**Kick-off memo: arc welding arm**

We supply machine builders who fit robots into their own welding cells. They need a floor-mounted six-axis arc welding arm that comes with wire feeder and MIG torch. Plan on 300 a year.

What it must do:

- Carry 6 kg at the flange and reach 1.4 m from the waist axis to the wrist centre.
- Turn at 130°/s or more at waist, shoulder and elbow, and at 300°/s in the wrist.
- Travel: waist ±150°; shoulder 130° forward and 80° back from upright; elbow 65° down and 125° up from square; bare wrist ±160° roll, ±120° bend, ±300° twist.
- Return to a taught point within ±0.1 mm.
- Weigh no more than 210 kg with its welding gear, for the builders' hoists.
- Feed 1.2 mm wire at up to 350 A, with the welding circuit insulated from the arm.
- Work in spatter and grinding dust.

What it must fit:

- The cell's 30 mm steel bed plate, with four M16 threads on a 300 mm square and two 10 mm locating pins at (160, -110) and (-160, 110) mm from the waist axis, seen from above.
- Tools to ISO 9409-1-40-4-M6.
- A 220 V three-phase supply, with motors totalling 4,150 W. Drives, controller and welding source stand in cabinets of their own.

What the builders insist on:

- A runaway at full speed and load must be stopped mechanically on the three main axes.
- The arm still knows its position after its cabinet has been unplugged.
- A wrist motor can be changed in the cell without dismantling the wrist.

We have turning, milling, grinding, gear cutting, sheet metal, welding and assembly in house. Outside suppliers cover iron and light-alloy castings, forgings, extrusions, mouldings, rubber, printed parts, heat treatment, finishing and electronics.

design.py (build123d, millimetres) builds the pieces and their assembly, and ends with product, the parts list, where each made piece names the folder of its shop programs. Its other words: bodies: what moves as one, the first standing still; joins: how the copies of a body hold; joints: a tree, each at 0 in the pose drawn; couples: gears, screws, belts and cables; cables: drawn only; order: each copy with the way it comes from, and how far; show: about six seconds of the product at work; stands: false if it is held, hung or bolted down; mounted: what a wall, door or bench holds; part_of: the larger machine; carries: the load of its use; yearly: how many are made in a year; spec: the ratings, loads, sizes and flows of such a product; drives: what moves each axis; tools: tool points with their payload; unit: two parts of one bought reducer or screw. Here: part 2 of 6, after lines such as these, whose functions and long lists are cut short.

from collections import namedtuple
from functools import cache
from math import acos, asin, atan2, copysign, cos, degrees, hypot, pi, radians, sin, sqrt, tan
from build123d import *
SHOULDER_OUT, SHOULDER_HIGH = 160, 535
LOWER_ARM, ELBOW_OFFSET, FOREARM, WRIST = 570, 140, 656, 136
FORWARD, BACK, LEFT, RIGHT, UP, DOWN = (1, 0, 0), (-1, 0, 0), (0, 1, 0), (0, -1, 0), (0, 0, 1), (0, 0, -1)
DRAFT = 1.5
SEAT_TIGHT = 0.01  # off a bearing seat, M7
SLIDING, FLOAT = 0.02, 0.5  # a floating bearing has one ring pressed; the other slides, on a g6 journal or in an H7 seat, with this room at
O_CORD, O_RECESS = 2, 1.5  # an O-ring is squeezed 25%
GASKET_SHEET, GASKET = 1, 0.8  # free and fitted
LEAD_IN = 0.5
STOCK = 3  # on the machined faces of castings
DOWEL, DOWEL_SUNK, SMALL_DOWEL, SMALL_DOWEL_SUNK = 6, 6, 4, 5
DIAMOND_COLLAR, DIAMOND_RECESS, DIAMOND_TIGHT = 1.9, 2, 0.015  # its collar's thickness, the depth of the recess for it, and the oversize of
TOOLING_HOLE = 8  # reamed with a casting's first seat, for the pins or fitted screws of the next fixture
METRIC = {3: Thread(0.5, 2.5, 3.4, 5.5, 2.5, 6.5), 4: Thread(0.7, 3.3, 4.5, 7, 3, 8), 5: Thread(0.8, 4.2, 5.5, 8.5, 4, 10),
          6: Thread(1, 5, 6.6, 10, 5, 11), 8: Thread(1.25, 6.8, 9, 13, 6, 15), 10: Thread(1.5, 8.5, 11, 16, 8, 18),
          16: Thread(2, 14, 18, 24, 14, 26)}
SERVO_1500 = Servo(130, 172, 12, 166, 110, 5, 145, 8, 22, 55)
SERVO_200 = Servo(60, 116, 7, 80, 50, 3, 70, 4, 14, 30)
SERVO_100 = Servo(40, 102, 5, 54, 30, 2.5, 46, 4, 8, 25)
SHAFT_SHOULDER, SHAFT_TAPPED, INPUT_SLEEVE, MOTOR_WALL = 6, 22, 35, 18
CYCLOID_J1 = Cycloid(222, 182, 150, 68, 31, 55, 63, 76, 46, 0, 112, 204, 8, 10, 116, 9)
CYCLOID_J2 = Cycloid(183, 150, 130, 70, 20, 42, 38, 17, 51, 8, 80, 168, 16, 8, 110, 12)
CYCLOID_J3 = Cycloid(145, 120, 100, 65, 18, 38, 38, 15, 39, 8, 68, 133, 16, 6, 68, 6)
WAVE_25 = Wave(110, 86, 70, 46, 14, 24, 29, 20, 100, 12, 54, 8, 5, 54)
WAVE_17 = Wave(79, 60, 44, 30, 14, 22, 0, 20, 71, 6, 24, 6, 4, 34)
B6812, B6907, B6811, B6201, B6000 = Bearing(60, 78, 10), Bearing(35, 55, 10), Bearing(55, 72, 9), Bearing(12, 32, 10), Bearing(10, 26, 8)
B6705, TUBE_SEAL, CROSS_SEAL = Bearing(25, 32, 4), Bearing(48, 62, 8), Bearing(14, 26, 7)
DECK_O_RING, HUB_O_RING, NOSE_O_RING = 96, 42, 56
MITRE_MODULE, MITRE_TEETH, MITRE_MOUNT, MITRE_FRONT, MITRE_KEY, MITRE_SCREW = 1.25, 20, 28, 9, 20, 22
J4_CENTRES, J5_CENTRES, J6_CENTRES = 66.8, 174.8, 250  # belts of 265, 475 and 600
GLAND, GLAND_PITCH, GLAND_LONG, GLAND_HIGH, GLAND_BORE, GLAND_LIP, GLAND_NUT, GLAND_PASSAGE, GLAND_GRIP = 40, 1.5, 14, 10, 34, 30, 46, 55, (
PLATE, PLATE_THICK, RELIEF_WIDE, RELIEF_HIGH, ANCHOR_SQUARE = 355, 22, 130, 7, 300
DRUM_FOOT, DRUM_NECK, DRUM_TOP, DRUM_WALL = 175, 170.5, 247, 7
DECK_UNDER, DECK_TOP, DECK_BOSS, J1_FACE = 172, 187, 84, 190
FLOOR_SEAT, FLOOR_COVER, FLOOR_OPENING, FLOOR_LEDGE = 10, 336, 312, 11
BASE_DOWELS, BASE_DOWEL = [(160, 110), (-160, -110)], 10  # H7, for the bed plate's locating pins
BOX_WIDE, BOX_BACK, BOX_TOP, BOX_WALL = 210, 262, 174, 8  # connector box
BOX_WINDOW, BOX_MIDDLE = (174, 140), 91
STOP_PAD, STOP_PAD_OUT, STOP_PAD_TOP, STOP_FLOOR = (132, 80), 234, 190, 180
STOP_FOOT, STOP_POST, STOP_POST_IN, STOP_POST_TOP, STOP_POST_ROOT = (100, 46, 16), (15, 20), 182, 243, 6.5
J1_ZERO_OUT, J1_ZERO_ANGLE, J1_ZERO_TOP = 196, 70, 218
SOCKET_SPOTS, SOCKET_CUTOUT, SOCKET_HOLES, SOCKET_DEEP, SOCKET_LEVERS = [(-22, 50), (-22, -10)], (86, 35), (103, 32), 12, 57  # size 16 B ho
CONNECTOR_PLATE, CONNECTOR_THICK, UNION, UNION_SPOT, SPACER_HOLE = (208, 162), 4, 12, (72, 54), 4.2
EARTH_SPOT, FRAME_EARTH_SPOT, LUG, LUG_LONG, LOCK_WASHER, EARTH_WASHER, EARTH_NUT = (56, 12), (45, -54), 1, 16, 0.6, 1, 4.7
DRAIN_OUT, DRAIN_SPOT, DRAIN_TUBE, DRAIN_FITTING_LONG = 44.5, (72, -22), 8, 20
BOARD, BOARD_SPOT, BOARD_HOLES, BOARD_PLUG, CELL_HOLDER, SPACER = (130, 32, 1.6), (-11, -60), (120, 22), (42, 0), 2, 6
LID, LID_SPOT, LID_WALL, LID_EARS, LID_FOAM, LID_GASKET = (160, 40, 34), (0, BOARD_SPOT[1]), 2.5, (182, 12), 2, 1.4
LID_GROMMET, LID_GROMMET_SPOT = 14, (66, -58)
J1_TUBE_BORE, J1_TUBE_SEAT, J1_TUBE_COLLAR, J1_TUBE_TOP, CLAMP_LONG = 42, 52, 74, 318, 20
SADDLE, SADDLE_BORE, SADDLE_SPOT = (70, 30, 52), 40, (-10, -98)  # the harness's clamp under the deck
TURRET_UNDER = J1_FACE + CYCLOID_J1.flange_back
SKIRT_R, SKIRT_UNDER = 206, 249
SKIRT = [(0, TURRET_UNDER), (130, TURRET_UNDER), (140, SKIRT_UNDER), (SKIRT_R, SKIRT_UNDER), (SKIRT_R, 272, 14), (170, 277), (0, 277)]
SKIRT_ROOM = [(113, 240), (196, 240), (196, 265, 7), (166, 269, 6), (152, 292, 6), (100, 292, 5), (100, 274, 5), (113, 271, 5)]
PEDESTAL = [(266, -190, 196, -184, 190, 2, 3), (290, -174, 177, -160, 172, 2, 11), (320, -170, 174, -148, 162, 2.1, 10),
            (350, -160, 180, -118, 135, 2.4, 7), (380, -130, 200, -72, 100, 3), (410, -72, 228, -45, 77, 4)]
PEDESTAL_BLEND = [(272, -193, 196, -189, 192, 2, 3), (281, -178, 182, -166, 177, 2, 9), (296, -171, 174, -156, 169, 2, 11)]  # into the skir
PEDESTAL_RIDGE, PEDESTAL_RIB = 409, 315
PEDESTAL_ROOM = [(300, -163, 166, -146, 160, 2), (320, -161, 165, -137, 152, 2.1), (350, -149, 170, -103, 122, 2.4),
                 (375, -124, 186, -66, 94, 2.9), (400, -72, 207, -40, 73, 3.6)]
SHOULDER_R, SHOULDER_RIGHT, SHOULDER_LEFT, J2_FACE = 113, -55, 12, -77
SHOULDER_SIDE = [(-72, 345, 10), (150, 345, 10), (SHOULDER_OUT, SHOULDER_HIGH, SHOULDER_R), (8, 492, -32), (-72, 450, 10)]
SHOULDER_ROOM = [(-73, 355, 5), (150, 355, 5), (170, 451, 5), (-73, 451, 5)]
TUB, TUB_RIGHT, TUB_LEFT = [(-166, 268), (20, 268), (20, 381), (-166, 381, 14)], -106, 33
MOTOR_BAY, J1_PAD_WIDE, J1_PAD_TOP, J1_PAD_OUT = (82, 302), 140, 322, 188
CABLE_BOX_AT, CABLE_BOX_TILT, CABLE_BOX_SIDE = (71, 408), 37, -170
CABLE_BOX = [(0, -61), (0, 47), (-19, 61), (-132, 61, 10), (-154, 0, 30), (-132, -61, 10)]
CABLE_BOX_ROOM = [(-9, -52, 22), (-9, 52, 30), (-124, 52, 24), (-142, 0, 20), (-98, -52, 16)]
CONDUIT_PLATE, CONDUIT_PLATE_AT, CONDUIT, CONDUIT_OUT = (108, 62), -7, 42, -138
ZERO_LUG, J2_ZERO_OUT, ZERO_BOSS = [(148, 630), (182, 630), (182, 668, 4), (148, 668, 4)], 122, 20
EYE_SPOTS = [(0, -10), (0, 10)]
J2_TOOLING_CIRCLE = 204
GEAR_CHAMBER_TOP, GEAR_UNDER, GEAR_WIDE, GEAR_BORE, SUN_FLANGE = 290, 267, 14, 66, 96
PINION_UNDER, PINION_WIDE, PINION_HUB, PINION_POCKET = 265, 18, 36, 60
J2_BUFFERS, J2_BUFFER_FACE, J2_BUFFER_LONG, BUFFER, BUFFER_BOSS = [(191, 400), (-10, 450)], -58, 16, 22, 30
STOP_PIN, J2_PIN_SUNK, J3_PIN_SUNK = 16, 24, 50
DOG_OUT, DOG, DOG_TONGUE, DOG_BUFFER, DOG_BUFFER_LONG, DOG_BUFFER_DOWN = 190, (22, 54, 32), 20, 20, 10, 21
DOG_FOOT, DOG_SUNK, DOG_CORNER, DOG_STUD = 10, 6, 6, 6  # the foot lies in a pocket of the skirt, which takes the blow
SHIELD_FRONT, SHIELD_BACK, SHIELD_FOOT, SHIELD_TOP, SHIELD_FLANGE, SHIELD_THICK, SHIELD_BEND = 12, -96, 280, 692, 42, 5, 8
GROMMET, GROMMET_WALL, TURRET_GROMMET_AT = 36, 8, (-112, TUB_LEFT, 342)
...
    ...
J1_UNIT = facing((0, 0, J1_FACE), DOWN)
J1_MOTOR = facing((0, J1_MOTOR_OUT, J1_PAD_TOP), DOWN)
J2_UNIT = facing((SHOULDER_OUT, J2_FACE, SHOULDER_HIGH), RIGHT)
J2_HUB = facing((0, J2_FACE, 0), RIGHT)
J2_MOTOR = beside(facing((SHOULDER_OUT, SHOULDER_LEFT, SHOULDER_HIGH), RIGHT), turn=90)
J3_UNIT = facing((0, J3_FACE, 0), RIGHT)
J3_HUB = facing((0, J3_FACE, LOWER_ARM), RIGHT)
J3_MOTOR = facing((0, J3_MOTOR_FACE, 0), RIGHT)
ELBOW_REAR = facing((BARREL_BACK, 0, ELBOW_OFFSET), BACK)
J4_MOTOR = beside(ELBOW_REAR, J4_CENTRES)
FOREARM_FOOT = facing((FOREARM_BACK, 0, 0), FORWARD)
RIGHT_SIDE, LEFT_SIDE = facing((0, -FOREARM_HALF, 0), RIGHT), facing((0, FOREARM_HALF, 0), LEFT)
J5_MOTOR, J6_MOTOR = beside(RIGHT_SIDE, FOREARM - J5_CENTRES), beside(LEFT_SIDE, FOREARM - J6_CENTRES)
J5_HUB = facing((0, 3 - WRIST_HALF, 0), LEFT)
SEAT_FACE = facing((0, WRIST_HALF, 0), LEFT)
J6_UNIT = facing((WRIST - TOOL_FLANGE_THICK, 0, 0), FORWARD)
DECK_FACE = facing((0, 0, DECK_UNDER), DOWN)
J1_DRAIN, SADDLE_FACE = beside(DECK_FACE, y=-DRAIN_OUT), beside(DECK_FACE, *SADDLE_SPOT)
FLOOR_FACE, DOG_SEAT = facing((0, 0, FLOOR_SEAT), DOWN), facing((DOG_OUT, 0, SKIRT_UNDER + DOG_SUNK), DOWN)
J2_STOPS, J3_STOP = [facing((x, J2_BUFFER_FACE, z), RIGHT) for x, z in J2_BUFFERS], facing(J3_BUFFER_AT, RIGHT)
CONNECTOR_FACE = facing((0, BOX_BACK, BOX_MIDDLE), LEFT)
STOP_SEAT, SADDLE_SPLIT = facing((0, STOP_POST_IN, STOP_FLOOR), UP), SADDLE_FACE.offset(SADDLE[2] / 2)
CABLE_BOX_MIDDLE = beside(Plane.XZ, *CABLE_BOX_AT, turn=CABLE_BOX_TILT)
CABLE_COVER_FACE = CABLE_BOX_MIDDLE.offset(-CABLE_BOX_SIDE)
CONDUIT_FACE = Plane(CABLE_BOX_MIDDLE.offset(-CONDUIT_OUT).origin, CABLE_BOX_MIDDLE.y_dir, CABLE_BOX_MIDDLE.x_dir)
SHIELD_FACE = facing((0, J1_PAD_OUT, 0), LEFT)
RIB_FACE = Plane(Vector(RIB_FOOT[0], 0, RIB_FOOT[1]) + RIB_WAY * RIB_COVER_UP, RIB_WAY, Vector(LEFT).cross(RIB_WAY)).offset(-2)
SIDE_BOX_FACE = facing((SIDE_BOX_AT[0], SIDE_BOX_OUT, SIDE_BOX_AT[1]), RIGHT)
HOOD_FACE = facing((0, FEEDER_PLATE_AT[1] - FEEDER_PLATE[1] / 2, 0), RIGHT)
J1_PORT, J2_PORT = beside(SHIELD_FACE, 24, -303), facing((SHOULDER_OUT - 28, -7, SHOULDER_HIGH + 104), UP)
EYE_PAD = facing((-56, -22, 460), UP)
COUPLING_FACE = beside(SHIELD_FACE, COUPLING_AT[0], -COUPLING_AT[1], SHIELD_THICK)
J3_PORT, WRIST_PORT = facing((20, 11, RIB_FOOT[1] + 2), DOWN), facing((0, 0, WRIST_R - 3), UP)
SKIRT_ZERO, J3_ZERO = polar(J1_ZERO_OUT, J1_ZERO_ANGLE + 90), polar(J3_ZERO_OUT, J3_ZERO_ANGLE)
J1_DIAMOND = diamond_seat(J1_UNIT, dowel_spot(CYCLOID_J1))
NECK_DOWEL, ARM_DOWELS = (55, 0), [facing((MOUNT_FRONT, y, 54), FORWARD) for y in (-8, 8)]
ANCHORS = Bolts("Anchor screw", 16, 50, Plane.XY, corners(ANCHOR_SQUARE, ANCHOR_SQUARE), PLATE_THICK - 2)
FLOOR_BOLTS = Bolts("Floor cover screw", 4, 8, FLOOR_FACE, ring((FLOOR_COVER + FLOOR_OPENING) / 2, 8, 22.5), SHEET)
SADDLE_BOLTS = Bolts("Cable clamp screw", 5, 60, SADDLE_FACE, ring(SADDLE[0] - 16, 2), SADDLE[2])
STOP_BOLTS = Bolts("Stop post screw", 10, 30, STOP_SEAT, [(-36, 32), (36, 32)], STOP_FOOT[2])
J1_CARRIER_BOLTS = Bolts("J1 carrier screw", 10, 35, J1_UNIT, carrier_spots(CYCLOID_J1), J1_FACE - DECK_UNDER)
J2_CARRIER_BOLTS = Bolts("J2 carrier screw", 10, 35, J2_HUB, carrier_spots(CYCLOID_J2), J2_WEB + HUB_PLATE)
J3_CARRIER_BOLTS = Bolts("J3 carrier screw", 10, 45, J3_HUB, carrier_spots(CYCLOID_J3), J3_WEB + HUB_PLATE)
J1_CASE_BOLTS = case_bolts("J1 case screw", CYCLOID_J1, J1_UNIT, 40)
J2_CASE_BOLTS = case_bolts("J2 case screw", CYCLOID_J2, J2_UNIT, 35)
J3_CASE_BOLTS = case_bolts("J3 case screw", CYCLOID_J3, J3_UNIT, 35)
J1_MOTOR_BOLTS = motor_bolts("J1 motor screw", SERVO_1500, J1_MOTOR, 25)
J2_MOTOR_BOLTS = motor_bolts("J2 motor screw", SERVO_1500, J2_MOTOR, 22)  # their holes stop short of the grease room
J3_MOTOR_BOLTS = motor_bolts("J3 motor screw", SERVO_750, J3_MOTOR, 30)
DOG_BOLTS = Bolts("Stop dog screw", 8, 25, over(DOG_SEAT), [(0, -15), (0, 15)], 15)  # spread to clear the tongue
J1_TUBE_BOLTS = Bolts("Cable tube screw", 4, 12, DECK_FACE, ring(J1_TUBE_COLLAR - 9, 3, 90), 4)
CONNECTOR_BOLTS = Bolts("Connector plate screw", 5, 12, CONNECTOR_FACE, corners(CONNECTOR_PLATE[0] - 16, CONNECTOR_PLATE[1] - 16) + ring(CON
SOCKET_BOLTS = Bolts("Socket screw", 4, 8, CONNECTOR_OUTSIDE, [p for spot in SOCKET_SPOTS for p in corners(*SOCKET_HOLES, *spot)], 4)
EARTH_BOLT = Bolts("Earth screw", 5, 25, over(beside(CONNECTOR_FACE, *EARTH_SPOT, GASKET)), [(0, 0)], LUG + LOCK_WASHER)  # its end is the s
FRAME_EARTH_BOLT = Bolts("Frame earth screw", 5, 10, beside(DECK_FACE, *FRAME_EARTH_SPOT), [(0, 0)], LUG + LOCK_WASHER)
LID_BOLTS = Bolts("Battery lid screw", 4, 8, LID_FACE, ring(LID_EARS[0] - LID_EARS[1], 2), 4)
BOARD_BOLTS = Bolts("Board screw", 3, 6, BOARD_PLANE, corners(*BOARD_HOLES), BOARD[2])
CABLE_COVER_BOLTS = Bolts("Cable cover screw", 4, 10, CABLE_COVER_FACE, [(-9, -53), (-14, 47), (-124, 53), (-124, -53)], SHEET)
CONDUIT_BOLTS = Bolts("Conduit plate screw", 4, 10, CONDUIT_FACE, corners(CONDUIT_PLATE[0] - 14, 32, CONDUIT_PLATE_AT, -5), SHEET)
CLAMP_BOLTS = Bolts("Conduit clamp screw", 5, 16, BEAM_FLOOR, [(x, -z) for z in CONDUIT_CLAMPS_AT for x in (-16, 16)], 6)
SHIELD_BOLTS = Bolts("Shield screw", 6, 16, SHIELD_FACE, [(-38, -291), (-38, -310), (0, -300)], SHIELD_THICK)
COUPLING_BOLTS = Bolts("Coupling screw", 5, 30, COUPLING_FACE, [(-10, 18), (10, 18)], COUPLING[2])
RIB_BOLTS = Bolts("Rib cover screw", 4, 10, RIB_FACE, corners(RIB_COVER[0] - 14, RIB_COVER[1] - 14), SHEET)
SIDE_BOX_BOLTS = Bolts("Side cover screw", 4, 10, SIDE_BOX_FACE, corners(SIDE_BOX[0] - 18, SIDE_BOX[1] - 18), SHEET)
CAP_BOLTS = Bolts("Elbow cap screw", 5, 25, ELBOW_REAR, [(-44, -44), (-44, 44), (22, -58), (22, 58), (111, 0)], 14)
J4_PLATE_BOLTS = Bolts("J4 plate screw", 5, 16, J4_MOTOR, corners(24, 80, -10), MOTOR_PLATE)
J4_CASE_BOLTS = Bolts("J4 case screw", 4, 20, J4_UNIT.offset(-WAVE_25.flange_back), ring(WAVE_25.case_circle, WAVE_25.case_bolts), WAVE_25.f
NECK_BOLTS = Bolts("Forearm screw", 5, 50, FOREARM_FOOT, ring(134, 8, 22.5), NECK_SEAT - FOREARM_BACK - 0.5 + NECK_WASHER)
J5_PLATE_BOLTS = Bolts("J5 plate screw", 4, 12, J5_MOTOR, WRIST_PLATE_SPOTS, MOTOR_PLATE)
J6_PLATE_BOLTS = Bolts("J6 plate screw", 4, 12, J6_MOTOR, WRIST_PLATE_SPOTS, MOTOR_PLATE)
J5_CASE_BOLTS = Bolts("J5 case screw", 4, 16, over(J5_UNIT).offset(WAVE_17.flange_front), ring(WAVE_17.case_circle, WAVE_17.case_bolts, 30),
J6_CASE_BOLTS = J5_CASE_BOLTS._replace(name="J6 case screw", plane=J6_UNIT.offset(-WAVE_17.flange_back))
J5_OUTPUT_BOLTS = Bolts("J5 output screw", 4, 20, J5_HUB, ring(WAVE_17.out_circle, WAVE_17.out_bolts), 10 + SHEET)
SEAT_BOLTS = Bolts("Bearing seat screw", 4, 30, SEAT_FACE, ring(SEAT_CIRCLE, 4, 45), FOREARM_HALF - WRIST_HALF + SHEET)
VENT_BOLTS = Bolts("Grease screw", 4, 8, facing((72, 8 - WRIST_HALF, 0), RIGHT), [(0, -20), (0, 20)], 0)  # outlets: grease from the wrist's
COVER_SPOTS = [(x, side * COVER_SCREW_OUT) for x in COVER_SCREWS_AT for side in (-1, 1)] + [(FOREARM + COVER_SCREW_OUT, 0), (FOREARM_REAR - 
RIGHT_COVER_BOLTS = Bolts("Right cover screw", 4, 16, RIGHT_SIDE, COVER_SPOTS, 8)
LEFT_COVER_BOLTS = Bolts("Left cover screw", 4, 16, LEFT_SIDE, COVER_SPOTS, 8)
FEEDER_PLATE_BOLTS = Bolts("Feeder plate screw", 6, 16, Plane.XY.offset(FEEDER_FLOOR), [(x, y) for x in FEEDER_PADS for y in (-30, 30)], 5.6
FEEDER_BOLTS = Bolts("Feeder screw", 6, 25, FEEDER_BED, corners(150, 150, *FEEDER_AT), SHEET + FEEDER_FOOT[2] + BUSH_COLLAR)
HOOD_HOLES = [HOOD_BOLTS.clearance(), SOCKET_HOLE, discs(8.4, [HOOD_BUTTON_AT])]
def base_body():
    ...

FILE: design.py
@cache
def base_room():
    """The hollow under the deck, with the connector box."""
    inside, under, top = DRUM_FOOT - DRUM_WALL, FLOOR_SEAT - STOCK, FLOOR_SEAT + FLOOR_LEDGE
    ledge = [(inside, under), (FLOOR_OPENING / 2, under), (FLOOR_OPENING / 2, top, 2), (inside, top, 2)]
    with BuildPart() as room:
        turned([(0, -STOCK), (inside, -STOCK), *ledge, (inside - 3.5, DECK_UNDER + 3, 12), (DECK_BOSS, DECK_UNDER + 3), (DECK_BOSS - 6, DECK_UNDER - STOCK), (0, DECK_UNDER - STOCK)])
        cut(oblong(SADDLE[0] + 6, SADDLE[1] + 6, 5), over(SADDLE_FACE.offset(STOCK)), 10)
        pad(oblong(BOX_WIDE - 2 * BOX_WALL, BOX_TOP - RELIEF_HIGH - 2 * BOX_WALL - 2, 16), over(CONNECTOR_FACE).offset(14), 130)
        pad(oblong(*BOX_WINDOW, 6), CONNECTOR_FACE.offset(-20), 26)
    return room.part


@cache
def base_well():
    """The hollow over the deck, in which the J1 reducer turns."""
    inside = DRUM_NECK - DRUM_WALL
    with BuildPart() as well:
        turned([(0, J1_FACE + 6), (DECK_BOSS - 4, J1_FACE + 6), (DECK_BOSS + 6, DECK_TOP, 6), (inside - 1, DECK_TOP, 8), (inside + 1, DRUM_TOP + 1), (0, DRUM_TOP + 1)])
    return well.part


BASE_CUTS = [
    *[Land("foot", facing((x, y, 0), DOWN), oblong(118, 118)) for x, y in corners((PLATE + RELIEF_WIDE) / 2, (PLATE + RELIEF_WIDE) / 2)],
    Land("screw face under the deck", DECK_FACE, discs(2 * DECK_BOSS)), Land("cable clamp pad", SADDLE_FACE, oblong(SADDLE[0] + 20, SADDLE[1] + 20, 11)), SADDLE_BOLTS.tapped(),
    Bore("floor cover seat", over(Plane.XY), FLOOR_COVER + 2, FLOOR_SEAT, False), FLOOR_BOLTS.tapped()._replace(deep=FLOOR_LEDGE + 3),
    Holes("locating pin", over(Plane.XY), BASE_DOWELS, BASE_DOWEL, 14, "reamed"),
    o_ring_recess(DECK_FACE, J1_TUBE_SEAT, True), J1_TUBE_BOLTS.tapped(), FRAME_EARTH_BOLT.tapped(), *grease_port(J1_DRAIN, J1_FACE - DECK_UNDER)[1:],
    Land("deck boss", Plane.XY.offset(J1_FACE + 4), discs(2 * DECK_BOSS)),
    Bore("J1 carrier pilot", Plane.XY.offset(J1_FACE + 4), CYCLOID_J1.output, 4),
    o_ring_recess(over(J1_UNIT), DECK_O_RING), Bore("cable tube seat", Plane.XY.offset(J1_FACE - O_RECESS), J1_TUBE_SEAT, J1_FACE - DECK_UNDER + STOCK),
    J1_CARRIER_BOLTS.drilled_from_joint(),
    dowel_hole(J1_DIAMOND, (0, 0), DIAMOND_RECESS + DOWEL_SUNK + 1), collar_recess(J1_DIAMOND, DOWEL),
    Land("stop post pocket", STOP_SEAT, oblong(STOP_FOOT[0] + 0.1, 72, 8.5, 0, 27.5), STOP_PAD_TOP - STOP_FLOOR + 1), STOP_BOLTS.tapped()._replace(deep=19),
    zero_hole(facing((*polar(J1_ZERO_OUT, J1_ZERO_ANGLE), J1_ZERO_TOP), UP)), ANCHORS.counterbored(3, 32), ANCHORS.drilled(),
    Land("connector face", CONNECTOR_FACE, oblong(BOX_WIDE + 12, BOX_TOP), 6), CONNECTOR_BOLTS.tapped()]


def make_base():
    with BuildPart() as base:
        add(base_body())
        add([base_room(), base_well()], mode=Mode.SUBTRACT)
        machine(BASE_CUTS)
    return base.part


# ================================================================ Turret
def motor_bay(wall=0):
    """Clears the turret's left rear quarter for the J1 motor."""
    front, floor = MOTOR_BAY
    with BuildPart() as bay:
        pad(outline([(-260, floor - wall - 5), (front + wall + 5, floor - wall - 5, 14 + wall), (front + wall + 5, 480), (-260, 480)]), facing((0, 220, 0), RIGHT), 220 - TUB_LEFT + wall, DRAFT)
    add(bay.part, mode=Mode.SUBTRACT)


@cache
def turret_body():
    with BuildPart() as body:
        loft([section(*row) for row in PEDESTAL])
        eaves = PEDESTAL_RIDGE - SKIRT_R * tan(radians(DRAFT))
        pad(outline([(-SKIRT_R, 0), (SKIRT_R, 0), (SKIRT_R, eaves), (0, PEDESTAL_RIDGE), (-SKIRT_R, eaves)]), Plane.YZ.offset(-250), 500, mode=Mode.INTERSECT)
        both_sides(wrap(SHOULDER_SIDE), -SHOULDER_RIGHT, SHOULDER_LEFT, 3)
        blend(5)
        both_sides(outline(TUB), -TUB_RIGHT, TUB_LEFT + 20, 10)
        motor_bay()
        pad(outline(ZERO_LUG), Plane.XZ, -SHOULDER_RIGHT - 4, DRAFT)
        pad(outline([(x + 6 * (x == 0), y + copysign(4, y) * (y != 0), *r) for x, y, *r in CABLE_BOX]), CABLE_BOX_MIDDLE, -CABLE_BOX_SIDE, DRAFT)
        blend(4)
        pad(oblong(J1_PAD_WIDE + 8, 72, 8, 0, 30 - J1_PAD_TOP), facing((0, 20, 0), LEFT), J1_PAD_OUT - 20, DRAFT)
        pad(discs(BUFFER_BOSS, J2_BUFFERS), Plane.XZ, 2 - J2_BUFFER_FACE, DRAFT)
        turned(SKIRT)
        loft([section(*row) for row in PEDESTAL_BLEND])
    return body.part


@cache
def turret_room():
    """The cable room over the gear chamber."""
    floor = PEDESTAL_ROOM[0][0]
    with BuildPart() as room:
        loft([section(*row) for row in PEDESTAL_ROOM])
        pad(outline([(TUB[0][0] + 11, floor + 2, 8), (10, floor + 2, 8), (10, TUB[2][1] - 11, 8), (TUB[0][0] + 11, TUB[2][1] - 11, 8)]), facing((0, 40, 0), RIGHT), 31 - TUB_RIGHT, edge=6)
        motor_bay(8)
        pad(outline(SHOULDER_ROOM), facing((0, SHOULDER_LEFT - 9, 0), RIGHT), SHOULDER_LEFT - SHOULDER_RIGHT - 18)
        pad(outline(CABLE_BOX_ROOM), CABLE_BOX_MIDDLE.offset(20), STOCK - CABLE_BOX_SIDE - 20)
        barrel(GROMMET - 2 * STOCK, -20, STOCK, facing(TURRET_GROMMET_AT, LEFT))
        barrel(2 * SHOULDER_R - 22, -100, 0, J2_UNIT, mode=Mode.SUBTRACT)
        turned([(0, floor - 1), (52, floor - 1), (44, J1_TUBE_TOP - 2), (0, J1_TUBE_TOP - 2)], mode=Mode.SUBTRACT)
        for seat in (*J2_STOPS, *[beside(EYE_PAD, *spot) for spot in EYE_SPOTS]):
            cut(discs(BUFFER_BOSS), over(seat), J2_PIN_SUNK + 7)
    return room.part


@cache
def turret_underside():
    """The ring that is cored out round the gear chamber."""
    with BuildPart() as hollow:
        turned(SKIRT_ROOM)
        cut(oblong(DOG[0] + 24, DOG[1] + 24, 6, 5), DOG_SEAT.offset(-30), 50)
        cut(discs(ZERO_BOSS, [SKIRT_ZERO]), Plane.XY.offset(TURRET_UNDER - 10), 50)
        barrel(PINION_POCKET + 22, 0, 90, J1_MOTOR, mode=Mode.SUBTRACT)
    return hollow.part


TURRET_FOOT = facing((0, 0, TURRET_UNDER), DOWN)
CHAMBER_ROOF = facing((0, 0, GEAR_CHAMBER_TOP), DOWN)
SHOULDER_FACE = facing((SHOULDER_OUT, SHOULDER_RIGHT, SHOULDER_HIGH), RIGHT)


def main_joint_cuts(joint, unit, seat, face, motor, cases, motors):
    """Seats of a cycloidal reducer and its motor. The motor's pilot runs through the wall, so both are cut in line from the reducer's side.
    An O-ring and the motor's shaft seal close the grease room."""
    sunk = seat.origin.Y + unit.flange_back - face
    return [Bore(f"{joint} flange recess", seat.offset(sunk + 1 - unit.flange_back), unit.outside + 2, sunk + 1, False),
            Bore(f"{joint} reducer seat", seat.offset(-unit.flange_back), unit.spigot, motor.origin.Y - MOTOR_WALL - seat.origin.Y - unit.flange_back), cases.tapped(),
            Bore(f"{joint} motor pilot", motor.offset(MOTOR_WALL), SERVO_1500.pilot, MOTOR_WALL),
            Land(f"{joint} motor face", over(motor), oblong(134, 134, 12), 10), o_ring_recess(over(motor), SERVO_1500.pilot, True),
            Bore(f"{joint} pilot mouth", over(motor).offset(-O_RECESS), SERVO_1500.pilot, LEAD_IN), motors.tapped()]


TURRET_CUTS = [
    Land("J1 reducer face", TURRET_FOOT, pierced(discs(310), discs(170))), Land("skirt", TURRET_FOOT.offset(TURRET_UNDER - SKIRT_UNDER), pierced(discs(2 * SKIRT_R + 2), discs(278))),
    Bore("J1 reducer seat and gear chamber", TURRET_FOOT, CYCLOID_J1.spigot, GEAR_CHAMBER_TOP - TURRET_UNDER),
    Bore("sun bearing seat", CHAMBER_ROOF, B6812.outside, B6812.wide + FLOAT),
    Bore("sun bearing relief", CHAMBER_ROOF.offset(-B6812.wide), 72, 2, False),
    Bore("tube seal seat", CHAMBER_ROOF.offset(-B6812.wide - 2), TUBE_SEAL.outside, TUBE_SEAL.wide),
    Bore("tube passage", CHAMBER_ROOF.offset(-B6812.wide - 2 - TUBE_SEAL.wide), 52, 10, False),
    J1_CASE_BOLTS.tapped(), zero_hole(facing((*SKIRT_ZERO, SKIRT_UNDER), DOWN), 26),
    Land("stop dog pocket", DOG_SEAT, oblong(DOG[0] + 0.2, DOG[1] + 0.1, DOG_CORNER - 1), DOG_SUNK + 1), Holes("stop dog", DOG_SEAT, DOG_BOLTS.spots, METRIC[8].clearance, 18, "drilled"),
    Land("screw seat", facing((DOG_OUT - 9, 0, DOG_SEAT.origin.Z + DOG_BOLTS.grip + 10), FORWARD), oblong(DOG[1] + 8, 20, 6), 26), Holes("lifting bracket", EYE_PAD, EYE_SPOTS, 10, 18, "tapped"),
    Land("J1 motor face", over(J1_MOTOR), oblong(150, 162, 12, 0, 6), 6),
    o_ring_recess(over(J1_MOTOR), SERVO_1500.pilot, True), Bore("J1 motor pilot", over(J1_MOTOR).offset(-O_RECESS), SERVO_1500.pilot, SHAFT_SHOULDER - O_RECESS),
    Bore("pinion pocket", over(J1_MOTOR).offset(-SHAFT_SHOULDER), PINION_POCKET, 62, False), J1_MOTOR_BOLTS.tapped(),
    *main_joint_cuts("J2", CYCLOID_J2, J2_UNIT, SHOULDER_RIGHT, J2_MOTOR, J2_CASE_BOLTS, J2_MOTOR_BOLTS),
    Land("shoulder face", SHOULDER_FACE, pierced(discs(2 * SHOULDER_R + 6), discs(CYCLOID_J2.outside - 10))),
    Holes("tooling hole", SHOULDER_FACE, ring(J2_TOOLING_CIRCLE, 2), TOOLING_HOLE, SHOULDER_LEFT - SHOULDER_RIGHT + 1, "reamed"),
    *stop_pin_cuts(J2_STOPS, J2_PIN_SUNK), zero_hole(beside(SHOULDER_FACE, 0, J2_ZERO_OUT, -4), -SHOULDER_RIGHT - 3),
    Land("cable cover face", CABLE_COVER_FACE, outline([(12, -64, 11), (12, 70, 11), (-160, 70, 11), (-160, 0, 11), (-136, -64, 11)]), 12), CABLE_COVER_BOLTS.tapped(),
    Land("conduit face", CONDUIT_FACE, oblong(150, 80, 11, 0, 6), 5), Bore("conduit passage", CONDUIT_FACE, GLAND_PASSAGE, 16, False), CONDUIT_BOLTS.tapped(),
    Land("shield face", SHIELD_FACE, oblong(170, 60, 11, 0, -SHIELD_FOOT - 28)), SHIELD_BOLTS.tapped(),
    Bore("grommet hole", facing(TURRET_GROMMET_AT, LEFT).offset(1), GROMMET, GROMMET_WALL + 2, False),
    *grease_port(J1_PORT, 62), *grease_port(J2_PORT, 38)]


def make_turret():
    with BuildPart() as turret:
        add(turret_body())
        add([turret_room(), turret_underside()], mode=Mode.SUBTRACT)
        machine(TURRET_CUTS)
    return turret.part


# ================================================================ Lower arm
def j3_stop_lug(stop):
    """Its face runs through the J3 axis, so that the buffer meets it squarely."""
    (x, _, z), way = J3_BUFFER_AT, copysign(1, stop)
    face = stop + degrees(atan2(z, x) + way * asin(BUFFER / 2 / hypot(x, z)))
    points = [polar(60, face), (*polar(J3_LUG_OUT, face), 3), (*polar(J3_LUG_OUT, face + way * 20), 4), polar(60, face + way * 50)]
    return outline(points[::int(way)])


@cache
def lower_arm_body():
    parting = facing((0, ARM_PARTING, 0), RIGHT)
    with BuildPart() as body:
        pad(wrap(ARM_SIDE), parting, 80, DRAFT)
        pad(outline(ARM_BOW), Plane.YZ.offset(-150), 300, mode=Mode.INTERSECT)
        outer = [e for f in body.faces() if f.normal_at().Y < -0.9 for e in f.edges()]
        fillet([e for e in outer if outer.count(e) == 1], ARM_EDGE)
        pad(wrap(ARM_SIDE).mirror(Plane.XZ), over(parting), ARM_INNER - ARM_PARTING, DRAFT, ARM_EDGE)
        for high, radius in ((0, SHOULDER_R), (LOWER_ARM, ELBOW_HUB_R)):
            pad(discs(2 * radius), facing((0, ARM_PARTING, high), LEFT), HUB_FACE - ARM_PARTING, DRAFT, 1.5)
        for x, start, end in STOP_LUGS:
            pad(oblong(STOP_LUG_WIDE, end - start, 4, x, -(start + end) / 2), over(parting), LUG_FACE - ARM_PARTING, DRAFT, 1.5)
        for stop in J3_STOP_ANGLES:
            pad(j3_stop_lug(stop), beside(parting, 0, LOWER_ARM), 4, DRAFT, 1.5)
            pad(j3_stop_lug(stop).mirror(Plane.XZ), over(beside(parting, 0, LOWER_ARM)), LUG_FACE - ARM_PARTING, DRAFT, 1.5)
        pad(oblong(ZERO_BOSS, ZERO_BOSS + 6, 6, 0, 3 - J2_ZERO_OUT), over(parting), LUG_FACE - ARM_PARTING, DRAFT, 1.5)
    return body.part


@cache
def lower_arm_room():
    with BuildPart() as room:
        pad(outline(ARM_ROOM), Plane.XZ, 160)
        pad(outline(ARM_ROOM_BOW), Plane.YZ.offset(-150), 300, mode=Mode.INTERSECT)
    return room.part


def hub_cuts(joint, unit, hub, bolts, web, pocket, pilot):
    floor = hub.offset(web)
    return [Bore(f"{joint} carrier pilot", over(hub).offset(pilot), unit.output + ARM_PILOT_PLAY, pilot), dowel_hole(over(beside(hub, *dowel_spot(unit))), (0, 0)),
            Land(f"{joint} pocket", floor, wrap(pocket), 68), bolts.drilled_from_joint()._replace(deep=web + STOCK + 1),
            o_ring_recess(over(hub), HUB_O_RING), Holes("grease outlet", over(hub), [(0, 0)], 10, web + STOCK + 1, "tapped")]


GATE_FLAT = facing((0, ARM_PARTING - 18, -SHOULDER_R - 0.2), LEFT)
LOWER_ARM_CUTS = [
    Land("J2 hub face", facing((0, HUB_FACE, 0), LEFT), pierced(discs(2 * SHOULDER_R), discs(CYCLOID_J2.outside - 10))),
    Land("J3 hub face", facing((0, HUB_FACE, LOWER_ARM), LEFT), pierced(discs(2 * ELBOW_HUB_R), discs(36))),
    Land("gate", GATE_FLAT, oblong(60, 22, 10.5, 0, 11), 26),  # where the runner is taken off
    Bore("J2 case recess", facing((0, HUB_FACE, 0), LEFT), CYCLOID_J2.outside + 7, HUB_FACE - J2_FACE - 4, False),
    zero_hole(facing((0, LUG_FACE, J2_ZERO_OUT), LEFT)), zero_hole(facing((J3_ZERO[0], LUG_FACE, LOWER_ARM + J3_ZERO[1]), LEFT)),
    CLAMP_BOLTS.counterbored(2), CLAMP_BOLTS.drilled(),
    *hub_cuts("J2", CYCLOID_J2, J2_HUB, J2_CARRIER_BOLTS, J2_WEB, SHOULDER_POCKET, 4),
    *hub_cuts("J3", CYCLOID_J3, J3_HUB, J3_CARRIER_BOLTS, J3_WEB, ELBOW_POCKET, HUB_FACE - J3_FACE)]


def make_lower_arm():
    with BuildPart() as arm:
        add(lower_arm_body())
        add(lower_arm_room(), mode=Mode.SUBTRACT)
        machine(LOWER_ARM_CUTS)
    return arm.part

# ================================================================ Elbow housing
BARREL = [(0, 0, BARREL_R), (J4_CENTRES, 0, BULGE_R)]  # the bulge holds the J4 motor
J4_AXIS = facing((0, 0, ELBOW_OFFSET), FORWARD)
SIDE_WINDOW = oblong(SIDE_BOX[0] - 16, SIDE_BOX[1] - 16, 20)


@cache
def elbow_housing_body():
    with BuildPart() as body:
        both_sides(outline(SLAB), SLAB_HALF, SLAB_HALF, 4)
        turned([(0, 0), (J3_BOSS_R + 1, 0), (J3_BOSS_R - 2, -J3_BOSS_FACE, 2), (0, -J3_BOSS_FACE)], Plane.XZ)
        blend(4)
        turned([(0, 70), (BARREL_R - 8, 70), (NOSE_R, 140, 60), (NOSE_R, NOSE_FRONT), (0, NOSE_FRONT)], J4_AXIS)
        blend(8)
        pad(wrap(BARREL), J4_AXIS.offset(BARREL_BACK), BARREL_FRONT - BARREL_BACK, edge=30)
        pad(outline([(-30, 60, 10), (74, 20, 10), (112, 56, 20), (160, 120, 10), (-30, 120, 10)]), Plane.XZ, -J3_BOSS_FACE - 2, DRAFT, 7)
        pad(discs(BUFFER_BOSS - 2), J3_STOP.offset(-20), 22, DRAFT)
        pad(oblong(SIDE_BOX[0] + 6, SIDE_BOX[1] + 6, 10, *SIDE_BOX_AT), Plane.XZ, -SIDE_BOX_OUT, DRAFT)
        pad(outline(BOX_LUG), Plane.XZ, -SIDE_BOX_OUT - 3, DRAFT, 2)
        pad(wrap([(*polar(J3_BOSS_R - 14, J3_ZERO_ANGLE), 12), (*J3_ZERO, ZERO_BOSS / 2 - 1)]), Plane.XZ, -J3_BOSS_FACE - 4, DRAFT, 1.5)
        for angle in J3_TOOLING_ANGLES:
            pad(wrap([(*polar(J3_BOSS_R - 14, angle), 14), (*polar(J3_TOOLING_OUT, angle), ZERO_BOSS / 2)]), Plane.XZ, TOOLING_LUG, DRAFT, 1.5)
        pad(oblong(*ZERO_PAD, 2), facing((NOSE_PAD_AT, 10 - ZERO_PAD_OUT, ELBOW_OFFSET), RIGHT), 10, DRAFT)
        for x in FEEDER_PADS:
            both_sides(oblong(FEEDER_PAD[0], 60, 4, x, FEEDER_FLOOR + STOCK - 30), FEEDER_PAD[1] / 2, FEEDER_PAD[1] / 2, 2)
    return body.part


@cache
def elbow_housing_room():
    with BuildPart() as room:
        pad(outline(SLAB_ROOM), Plane.XZ.offset(GROMMET_WALL - SLAB_HALF), 2 * (SLAB_HALF - GROMMET_WALL))
        barrel(2 * J3_BOSS_R + 2, -60, 60, Plane.XZ, mode=Mode.SUBTRACT)
        pad(wrap(smaller(BARREL, ELBOW_WALL)), J4_AXIS.offset(BARREL_BACK + BULKHEAD), BARREL_FRONT - BARREL_BACK - BULKHEAD - ELBOW_WALL, edge=23)
        turned([(0, 70), (56, 70), (NOSE_R - ELBOW_WALL, 142, 30), (NOSE_R - ELBOW_WALL, J4_FACE - 42, 8), (0, J4_FACE - 42)], J4_AXIS)
        pad(SIDE_WINDOW, SIDE_BOX_FACE.offset(-80), 80 + STOCK)
        pad(oblong(*RIB_WINDOW, 10, 22), RIB_FACE.offset(-16), 16 + STOCK)
        pad(oblong(J4_WINDOW, J4_WINDOW - 2, 10), J4_MOTOR.offset(-BULKHEAD - 2), BULKHEAD + 2 + STOCK)
        cut(discs(BUFFER_BOSS + 2), over(J3_STOP), J3_PIN_SUNK + 7)
    return room.part


ELBOW_HOUSING_CUTS = [
    *main_joint_cuts("J3", CYCLOID_J3, J3_UNIT, J3_BOSS_FACE, J3_MOTOR, J3_CASE_BOLTS, J3_MOTOR_BOLTS),
    Land("J3 boss face", Plane.XZ.offset(-J3_BOSS_FACE), pierced(discs(2 * J3_BOSS_R + 2), discs(CYCLOID_J3.spigot))),
    *stop_pin_cuts([J3_STOP], J3_PIN_SUNK), zero_hole(beside(Plane.XZ, *J3_ZERO, -J3_BOSS_FACE - 4), -J3_BOSS_FACE - 3),
    Land("way for the zero pin", facing((J3_ZERO[0], -2, J3_ZERO[1]), LEFT), discs(ZERO_RELIEF), SLAB_HALF + 3),
    Holes("tooling hole", Plane.XZ.offset(TOOLING_LUG), [polar(J3_TOOLING_OUT, angle) for angle in J3_TOOLING_ANGLES], TOOLING_HOLE, TOOLING_LUG + 1, "reamed"),
    zero_notch(facing((NOSE_PAD_AT, 3 - ZERO_PAD_OUT, ELBOW_OFFSET), RIGHT), ZERO_PAD[0], 4), Holes("clip", Plane.XZ.offset(-J3_BOSS_FACE - 2), [(84, 84)], 5, 7, "tapped"),
    Land("side cover face", SIDE_BOX_FACE, oblong(SIDE_BOX[0] + 6, SIDE_BOX[1] + 6)), SIDE_BOX_BOLTS.tapped(),
    Bore("grommet hole", facing(ELBOW_GROMMET_AT, LEFT).offset(1), GROMMET, GROMMET_WALL + 2, False),
    Land("nose", J4_AXIS.offset(NOSE_FRONT), discs(2 * NOSE_R + 2)),
    Bore("J4 flange recess", J4_AXIS.offset(NOSE_FRONT), WAVE_25.outside + 2, WAVE_25.flange_back + NOSE_FRONT - J4_FACE, False),
    Bore("J4 reducer seat", J4_CASE_BOLTS.plane, WAVE_25.spigot, 19), J4_CASE_BOLTS.tapped(),
    Land("rear face", ELBOW_REAR, wrap(smaller(BARREL, -2))),
    Bore("J4 bearing seat", ELBOW_REAR, B6907.outside, BULKHEAD + 1),
    Holes("cable way", ELBOW_REAR, [(CABLE_WAY, 0)], J4_TUBE_BORE, BULKHEAD + 1, "drilled"), J4_PLATE_BOLTS.tapped(), CAP_BOLTS.tapped(),
    *[Land("feeder pad", FEEDER_PLATE_BOLTS.plane, oblong(FEEDER_PAD[0] + 4, FEEDER_PAD[1] + 4, 0, x)) for x in FEEDER_PADS], FEEDER_PLATE_BOLTS.tapped(),
    Land("rib cover face", RIB_FACE, oblong(RIB_COVER[0] + 22, 106, 11, -10)), RIB_BOLTS.tapped()._replace(deep=13),
    *grease_port(J3_PORT, 30)]


def make_elbow_housing():
    with BuildPart() as housing:
        add(elbow_housing_body())
        add(elbow_housing_room(), mode=Mode.SUBTRACT)
        machine(ELBOW_HOUSING_CUTS)
    return housing.part


def cap_dome(wall=0):
    """The cap's outside, with a flute for each screw, or a wall further in its inside."""
    with BuildPart() as dome:
        pad(wrap(smaller(BARREL, wall)), Plane.XY, CAP_DEEP - wall, DRAFT, CAP_EDGE - wall)
        for x, y in CAP_BOLTS.spots:
            flute = wrap([(x, y, CAP_FLUTE + wall), (1.4 * x, 1.4 * y, CAP_FLUTE + wall)])
            pad(flute, facing((0, 0, CAP_DEEP), DOWN), CAP_DEEP - (0 if wall else CAP_BOLTS.grip + 1), DRAFT, mode=Mode.SUBTRACT)
    return dome.part


@cache
def elbow_cap_body():
    with BuildPart() as body:
        add(cap_dome())
        add(cap_dome(COVER_WALL), mode=Mode.SUBTRACT)
    return body.part


CAP_SCREWS = CAP_BOLTS._replace(plane=Plane.XY, grip=CAP_BOLTS.grip - GASKET)
ELBOW_CAP_CUTS = [Land("rim", over(Plane.XY), wrap(smaller(BARREL, -2))), CAP_SCREWS.drilled_from_joint(), CAP_SCREWS.counterbored(STOCK)]


def make_elbow_cap():
    with BuildPart() as cap:
        add(elbow_cap_body())
        machine(ELBOW_CAP_CUTS)
    return cap.part


# ================================================================ Forearm
MOTOR_WINDOW = oblong(70, 48, 6, -9)


def forearm_side(radius):
    return wrap([(FOREARM_REAR, 0, radius), (FOREARM, 0, radius)])


@cache
def forearm_body():
    with BuildPart() as body:
        both_sides(forearm_side(FOREARM_R + 1.5), FOREARM_HALF, FOREARM_HALF)
        turned(NECK, Plane.YZ)
        blend(8)
        both_sides(outline(NECK_RIB), 8, 8)
        with BuildPart(mode=Mode.PRIVATE) as rib:
            both_sides(oblong(110, 20, 0, 300), 80, 80)
            pad(outline(NECK_SIDE_RIB), Plane.XY.offset(-20), 40, mode=Mode.INTERSECT)
        add(rib.part)
        pad(oblong(*ZERO_PAD, 2), facing((NECK_PAD_AT, 10 - ZERO_PAD_OUT, 0), RIGHT), 10, DRAFT)
    return body.part


@cache
def forearm_room():
    """The motor room, with a window to each side."""
    inside = FOREARM_R - FOREARM_WALL
    with BuildPart() as room:
        pad(outline([(FOREARM_REAR - inside + 6, -inside, 44), (FORK_ROOT - FORK_WALL, -inside, 8), (FORK_ROOT - FORK_WALL, inside, 8), (FOREARM_REAR - inside + 6, inside, 44)]), Plane.XZ.offset(-inside), 2 * inside)
        pad(oblong(2 * inside + 2, 2 * inside + 2, 20), Plane.YZ, FOREARM, mode=Mode.INTERSECT)
        barrel(NECK_BORE - 2 * STOCK, FOREARM_BACK - STOCK, FOREARM_REAR, Plane.YZ)
        for motor in (J5_MOTOR, J6_MOTOR):
            pad(MOTOR_WINDOW, motor.offset(-12), 12 + STOCK)
    return room.part


@cache
def fork_gap():
    with BuildPart() as gap:
        pad(oblong(220, 2 * FORK_HALF, 14, FORK_ROOT + 110), Plane.XY.offset(-70), 140)
    return gap.part


J5_RIGHT, J5_LEFT = beside(RIGHT_SIDE, FOREARM), beside(LEFT_SIDE, FOREARM)
FOREARM_CUTS = [
    Land("right side", RIGHT_SIDE, forearm_side(FOREARM_R + 1)), RIGHT_COVER_BOLTS.tapped(), J5_PLATE_BOLTS.tapped(),
    Bore("J5 flange recess", J5_RIGHT, WAVE_17.outside + 2, J5_CASE_BOLTS.plane.origin.Y + FOREARM_HALF, False),
    Bore("J5 reducer seat", J5_CASE_BOLTS.plane, WAVE_17.spigot, 10), J5_CASE_BOLTS.tapped()._replace(deep=11),
    zero_notch(facing((NECK_PAD_AT, 3 - ZERO_PAD_OUT, 0), RIGHT), ZERO_PAD[0], 4), Holes("clip", Plane.XZ.offset(-NECK_SIDE_RIB[0][1]), [(276, 0), (285, 0)], 4, 8, "tapped"),
    Land("left side", LEFT_SIDE, forearm_side(FOREARM_R + 1)), LEFT_COVER_BOLTS.tapped(), J6_PLATE_BOLTS.tapped(),
    Land("belt slot", LEFT_SIDE.offset(FORK_HALF - FOREARM_HALF - 1), oblong(*TINE_SLOT, 5, TINE_SLOT_AT[0], -TINE_SLOT_AT[1]), FOREARM_HALF - FORK_HALF + 1),
    Bore("support bearing seat", J5_LEFT, B6811.outside - SEAT_TIGHT, B6811.wide + SUPPORT_SUNK), Bore("bearing seat passage", J5_LEFT.offset(-B6811.wide - SUPPORT_SUNK), 66, 5.5, False),
    zero_hole(beside(J5_LEFT, *J5_ZERO), FOREARM_HALF - FORK_HALF + 1),
    *[Land("screw seat", facing((FOREARM_BACK + NECK_BOLTS.grip - NECK_WASHER + 8, y - copysign(6, y), z), LEFT if y > 0 else RIGHT), oblong(16, 22, 6), 84 - abs(y)) for y, z in NECK_BOLTS.spots],
    Land("foot", over(FOREARM_FOOT), discs(2 * NECK_R + 2)), Bore("J4 flange pilot", over(FOREARM_FOOT), NECK_BORE, 12), NECK_BOLTS.drilled_from_joint(),
    small_dowel_hole(over(beside(FOREARM_FOOT, *NECK_DOWEL)))]


def make_forearm():
    with BuildPart() as forearm:
        add(forearm_body())
        add([forearm_room(), fork_gap()], mode=Mode.SUBTRACT)
        machine(FOREARM_CUTS)
    return forearm.part


def cover_dome(wall=0):
    """The cover's outside or, a wall further in, its inside."""
    slope = degrees(atan2(FOREARM_R - COVER_CROWN, COVER_DEEP - COVER_LIP))
    with BuildPart() as dome:
        pad(forearm_side(FOREARM_R - wall * 1.2), Plane.XY, COVER_LIP, DRAFT)
        extrude(dome.faces().sort_by(Axis.Z)[-1], COVER_DEEP - COVER_LIP - wall, taper=slope)
        fillet(dome.edges().group_by(Axis.Z)[-1], 7 - wall)
    return dome.part


@cache
def forearm_cover_body():
    with BuildPart() as room:
        add(cover_dome(COVER_WALL))
        for spot in COVER_SPOTS:
            turned([(0, 0), (6.5, 0), (8, COVER_DEEP), (0, COVER_DEEP)], beside(Plane.XY, *spot), Mode.SUBTRACT)
    with BuildPart() as body:
        add(cover_dome())
        add(room.part, mode=Mode.SUBTRACT)
    return body.part


COVER_SCREWS = RIGHT_COVER_BOLTS.on(Plane.XY)
FOREARM_COVER_CUTS = [Land("rim", over(Plane.XY), forearm_side(FOREARM_R + 1)), COVER_SCREWS.drilled_from_joint(), COVER_SCREWS.counterbored(16)]


def make_forearm_cover():
    with BuildPart() as cover:
        add(forearm_cover_body())
        machine(FOREARM_COVER_CUTS)
    return cover.part


# ================================================================ Wrist body
@cache
def wrist_body_body():
    with BuildPart() as body:
        both_sides(wrap([(0, 0, WRIST_R), (WRIST_BLOCK - 8, 8 - WRIST_R, 8), (WRIST_BLOCK - 16, WRIST_R - 24, 16)]), WRIST_HALF, WRIST_HALF)
        turned([(0, 20), (WRIST_HALF - 4, 20), (WRIST_NOSE_R + 1, 44, 20), (WRIST_NOSE_R, WRIST_NOSE), (0, WRIST_NOSE)], Plane.YZ)
    return body.part


NOSE_FACE, GEAR_ROOM_FLOOR = J6_CASE_BOLTS.plane, J5_HUB.offset(J5_OUTPUT_BOLTS.grip - SHEET)
J6_BEARING_FRONT, J6_UNIT_BACK = MITRE_MOUNT + B6201.wide, J6_UNIT.origin.X - WAVE_17.length
NOSE_FLOOR = J6_UNIT_BACK - O_RECESS
WRIST_BODY_CUTS = [
    Land("right cheek", facing((0, -WRIST_HALF, 0), RIGHT), oblong(152, 94, 0, 29)), Bore("J5 output pilot", over(J5_HUB).offset(3), WAVE_17.output, 3),
    J5_OUTPUT_BOLTS.drilled_from_joint(), small_dowel_hole(over(beside(J5_HUB, *wave_dowel(WAVE_17)))),
    Land("left cheek", SEAT_FACE, oblong(152, 94, 0, 29)), o_ring_recess(SEAT_FACE, SEAT_SPIGOT, True), SEAT_BOLTS.tapped(),
    Bore("gear room", SEAT_FACE.offset(-O_RECESS), SEAT_SPIGOT, WRIST_HALF - O_RECESS - GEAR_ROOM_FLOOR.origin.Y),
    zero_hole(beside(SEAT_FACE, *J5_ZERO), 8), zero_notch(beside(SEAT_FACE, WRIST_NOSE - 5, 0, -2), 10, 3),
    Land("nose", NOSE_FACE, discs(WAVE_17.outside + 4)), Bore("J6 reducer seat", NOSE_FACE, WAVE_17.spigot, WRIST_NOSE - NOSE_FLOOR),
    Bore("shaft room", facing((NOSE_FLOOR, 0, 0), FORWARD), 46, NOSE_FLOOR - J6_BEARING_FRONT - SLEEVE_PILOT, False),
    Bore("J6 bearing seat", facing((J6_BEARING_FRONT + SLEEVE_PILOT, 0, 0), FORWARD), B6201.outside - SEAT_TIGHT, B6201.wide + SLEEVE_PILOT),
    Bore("mitre gear passage", facing((MITRE_MOUNT, 0, 0), FORWARD), 28, 20, False), J6_CASE_BOLTS.tapped(),
    VENT_BOLTS.counterbored(8), VENT_BOLTS.tapped()._replace(deep=20), *grease_port(WRIST_PORT, 28)]


def make_wrist_body():
    with BuildPart() as wrist:
        add(wrist_body_body())
        machine(WRIST_BODY_CUTS)
    return wrist.part


# ================================================================ Sheet pieces
def flat_piece(sketch, thick):
    with BuildPart() as piece:
        extrude(sketch, thick, dir=UP)
    return piece.part


def angle_section(leg, flange, thick, radius=None):
    """A right-angled bend, with an inside radius of one thickness unless given; its outer corner is the origin."""
    radius = radius or thick
    return outline([(0, 0, radius + thick), (leg, 0), (leg, thick), (thick, thick, radius), (thick, flange), (0, flange)])


LID_SCREW_SPOTS = [(LID_SPOT[0] + x, LID_SPOT[1] + y) for x, y in LID_BOLTS.spots]
LID_ROOM = oblong(LID[0] - 2 * LID_WALL, LID[1] - 2 * LID_WALL, 6 - LID_WALL)


def make_connector_plate():
    spacers = [(BOARD_SPOT[0] + x, BOARD_SPOT[1] + y) for x, y in BOARD_BOLTS.spots]
    return flat_piece(pierced(oblong(*CONNECTOR_PLATE, 6), CONNECTOR_BOLTS.clearance(), *[oblong(*SOCKET_CUTOUT, 2, *spot) for spot in SOCKET_SPOTS],
                              discs(SOCKET_BOLTS.size, SOCKET_BOLTS.spots), discs(EARTH_BOLT.size, [EARTH_SPOT]), discs(UNION + 0.4, [UNION_SPOT, DRAIN_SPOT]),
                              discs(SPACER_HOLE, spacers), discs(LID_BOLTS.size, LID_SCREW_SPOTS), discs(LID_GROMMET, [LID_GROMMET_SPOT])), CONNECTOR_THICK)


def make_connector_gasket():
    return flat_piece(pierced(oblong(*CONNECTOR_PLATE, 6), CONNECTOR_BOLTS.clearance(), oblong(*BOX_WINDOW, 6)), GASKET_SHEET)


def lid_foot():
    with BuildSketch() as foot:
        RectangleRounded(*LID[:2], 6)
        SlotOverall(*LID_EARS)
    return pierced(foot.sketch, LID_ROOM, LID_BOLTS.clearance())


def make_lid_gasket():
    return flat_piece(lid_foot(), LID_FOAM)


def make_floor_cover():
    """Shuts the base's cable room."""
    return flat_piece(pierced(discs(FLOOR_COVER), FLOOR_BOLTS.clearance()), SHEET)


def make_cable_cover():
    return flat_piece(pierced(outline(CABLE_BOX), CABLE_COVER_BOLTS.clearance()), SHEET)


def make_conduit_plate():
    return flat_piece(pierced(oblong(*CONDUIT_PLATE, 2, CONDUIT_PLATE_AT), CONDUIT_BOLTS.clearance(), discs(GLAND + 0.4)), SHEET)


def make_rib_cover():
    return flat_piece(pierced(oblong(*RIB_COVER, 4), RIB_BOLTS.clearance()), SHEET)


def make_side_cover():
    return flat_piece(pierced(oblong(*SIDE_BOX, 8), SIDE_BOX_BOLTS.clearance(), discs(GLAND + 0.4, [FITTING_SPOT]), discs(UNION + 0.4, [GAS_SPOT]), discs(SIGNAL_PLUG + 0.4, [SIGNAL_SPOT])), SHEET)


def make_shoulder_hub_plate():
    tip = oblong(100, 40, 0, 0, HUB_PLATE_TOP + 20)  # left off, where the conduit dips into the beam
    return flat_piece(pierced(wrap(smaller(SHOULDER_POCKET, 1)), tip, J2_CARRIER_BOLTS.clearance(), discs(18)), HUB_PLATE)


def make_elbow_hub_plate():
    return flat_piece(pierced(wrap(smaller(ELBOW_POCKET, 1)), J3_CARRIER_BOLTS.clearance(), discs(18)), HUB_PLATE)


def make_cap_gasket():
    opening = pierced(wrap(smaller(BARREL, 5)), discs(19, CAP_BOLTS.spots))
    return flat_piece(pierced(wrap(BARREL), opening, CAP_BOLTS.clearance()), GASKET_SHEET)


def make_bearing_retainer():
    """Takes the mitre gears' thrust from the cross shaft's outer bearing."""
    return flat_piece(pierced(discs(SEAT_COLLAR), discs(B6000.outside - 4), SEAT_BOLTS.clearance()), SHEET)


def make_j5_clamp_ring():
    """Spreads the load of the J5 output screws' heads on the casting."""
    return flat_piece(pierced(discs(SEAT_SPIGOT - 0.6), discs(12), J5_OUTPUT_BOLTS.clearance()), SHEET)


def make_feeder_liner():
    """Covers the earthed screws of the feeder plate."""
    return flat_piece(pierced(oblong(*LINER, 6, *LINER_AT), FEEDER_BOLTS.clearance()), SHEET)


def motor_plate(blank, servo, bolts):
    """The slots let the motor slide to tension its belt."""
    with BuildSketch() as slots:
        with Locations(*bolts.spots):
            SlotCenterToCenter(3, METRIC[bolts.size].clearance)
    return flat_piece(pierced(outline(blank), slots.sketch, discs(servo.pilot + 0.3), discs(servo.bolt, ring(servo.circle, 4, 45))), MOTOR_PLATE)


def make_j4_motor_plate():
    return motor_plate(J4_PLATE, SERVO_200, J4_PLATE_BOLTS)


def make_wrist_motor_plate():
    return motor_plate(WRIST_PLATE, SERVO_100, J5_PLATE_BOLTS)


SHIELD_NOTCH = oblong(120, 60, 6, -116, -SHIELD_FOOT)  # clears the pedestal


def make_motor_shield():
    with BuildPart() as shield:
        corner = facing((SHIELD_BACK, J1_PAD_OUT + SHIELD_THICK, SHIELD_TOP), DOWN)
        pad(angle_section(SHIELD_FRONT - SHIELD_BACK, SHIELD_FLANGE, SHIELD_THICK, SHIELD_BEND), corner, SHIELD_TOP - SHIELD_FOOT)
        top = shield.edges().group_by(Axis.Z)[-1]
        fillet([top.sort_by(Axis.X)[-1], top.sort_by(Axis.Y)[0]], SHEET_CORNER)
        cut(SHIELD_NOTCH, SHIELD_FACE.offset(-SHIELD_FLANGE), 2 * SHIELD_FLANGE)
        cut(SHIELD_BOLTS.clearance(), SHIELD_FACE, SHIELD_THICK)
        cut(discs(COUPLING_BOLTS.size, COUPLING_BOLTS.spots), COUPLING_FACE.offset(-SHIELD_THICK), SHIELD_THICK)
    return shield.part


def make_hood():
    with BuildPart() as hood:
        side = HOOD_FACE.origin.Y - HOOD_THICK
        pad(angle_section(HOOD_LEFT - side, HOOD_HIGH + 1, HOOD_THICK), facing((HOOD_FRONT, side, FEEDER_FLOOR + HOOD_HIGH), BACK), HOOD_FRONT - HOOD_BACK)
        fillet(hood.edges().group_by(SortBy.LENGTH)[0], SHEET_CORNER)
        for holes in HOOD_HOLES:
            cut(holes, HOOD_FACE, HOOD_THICK)
    return hood.part
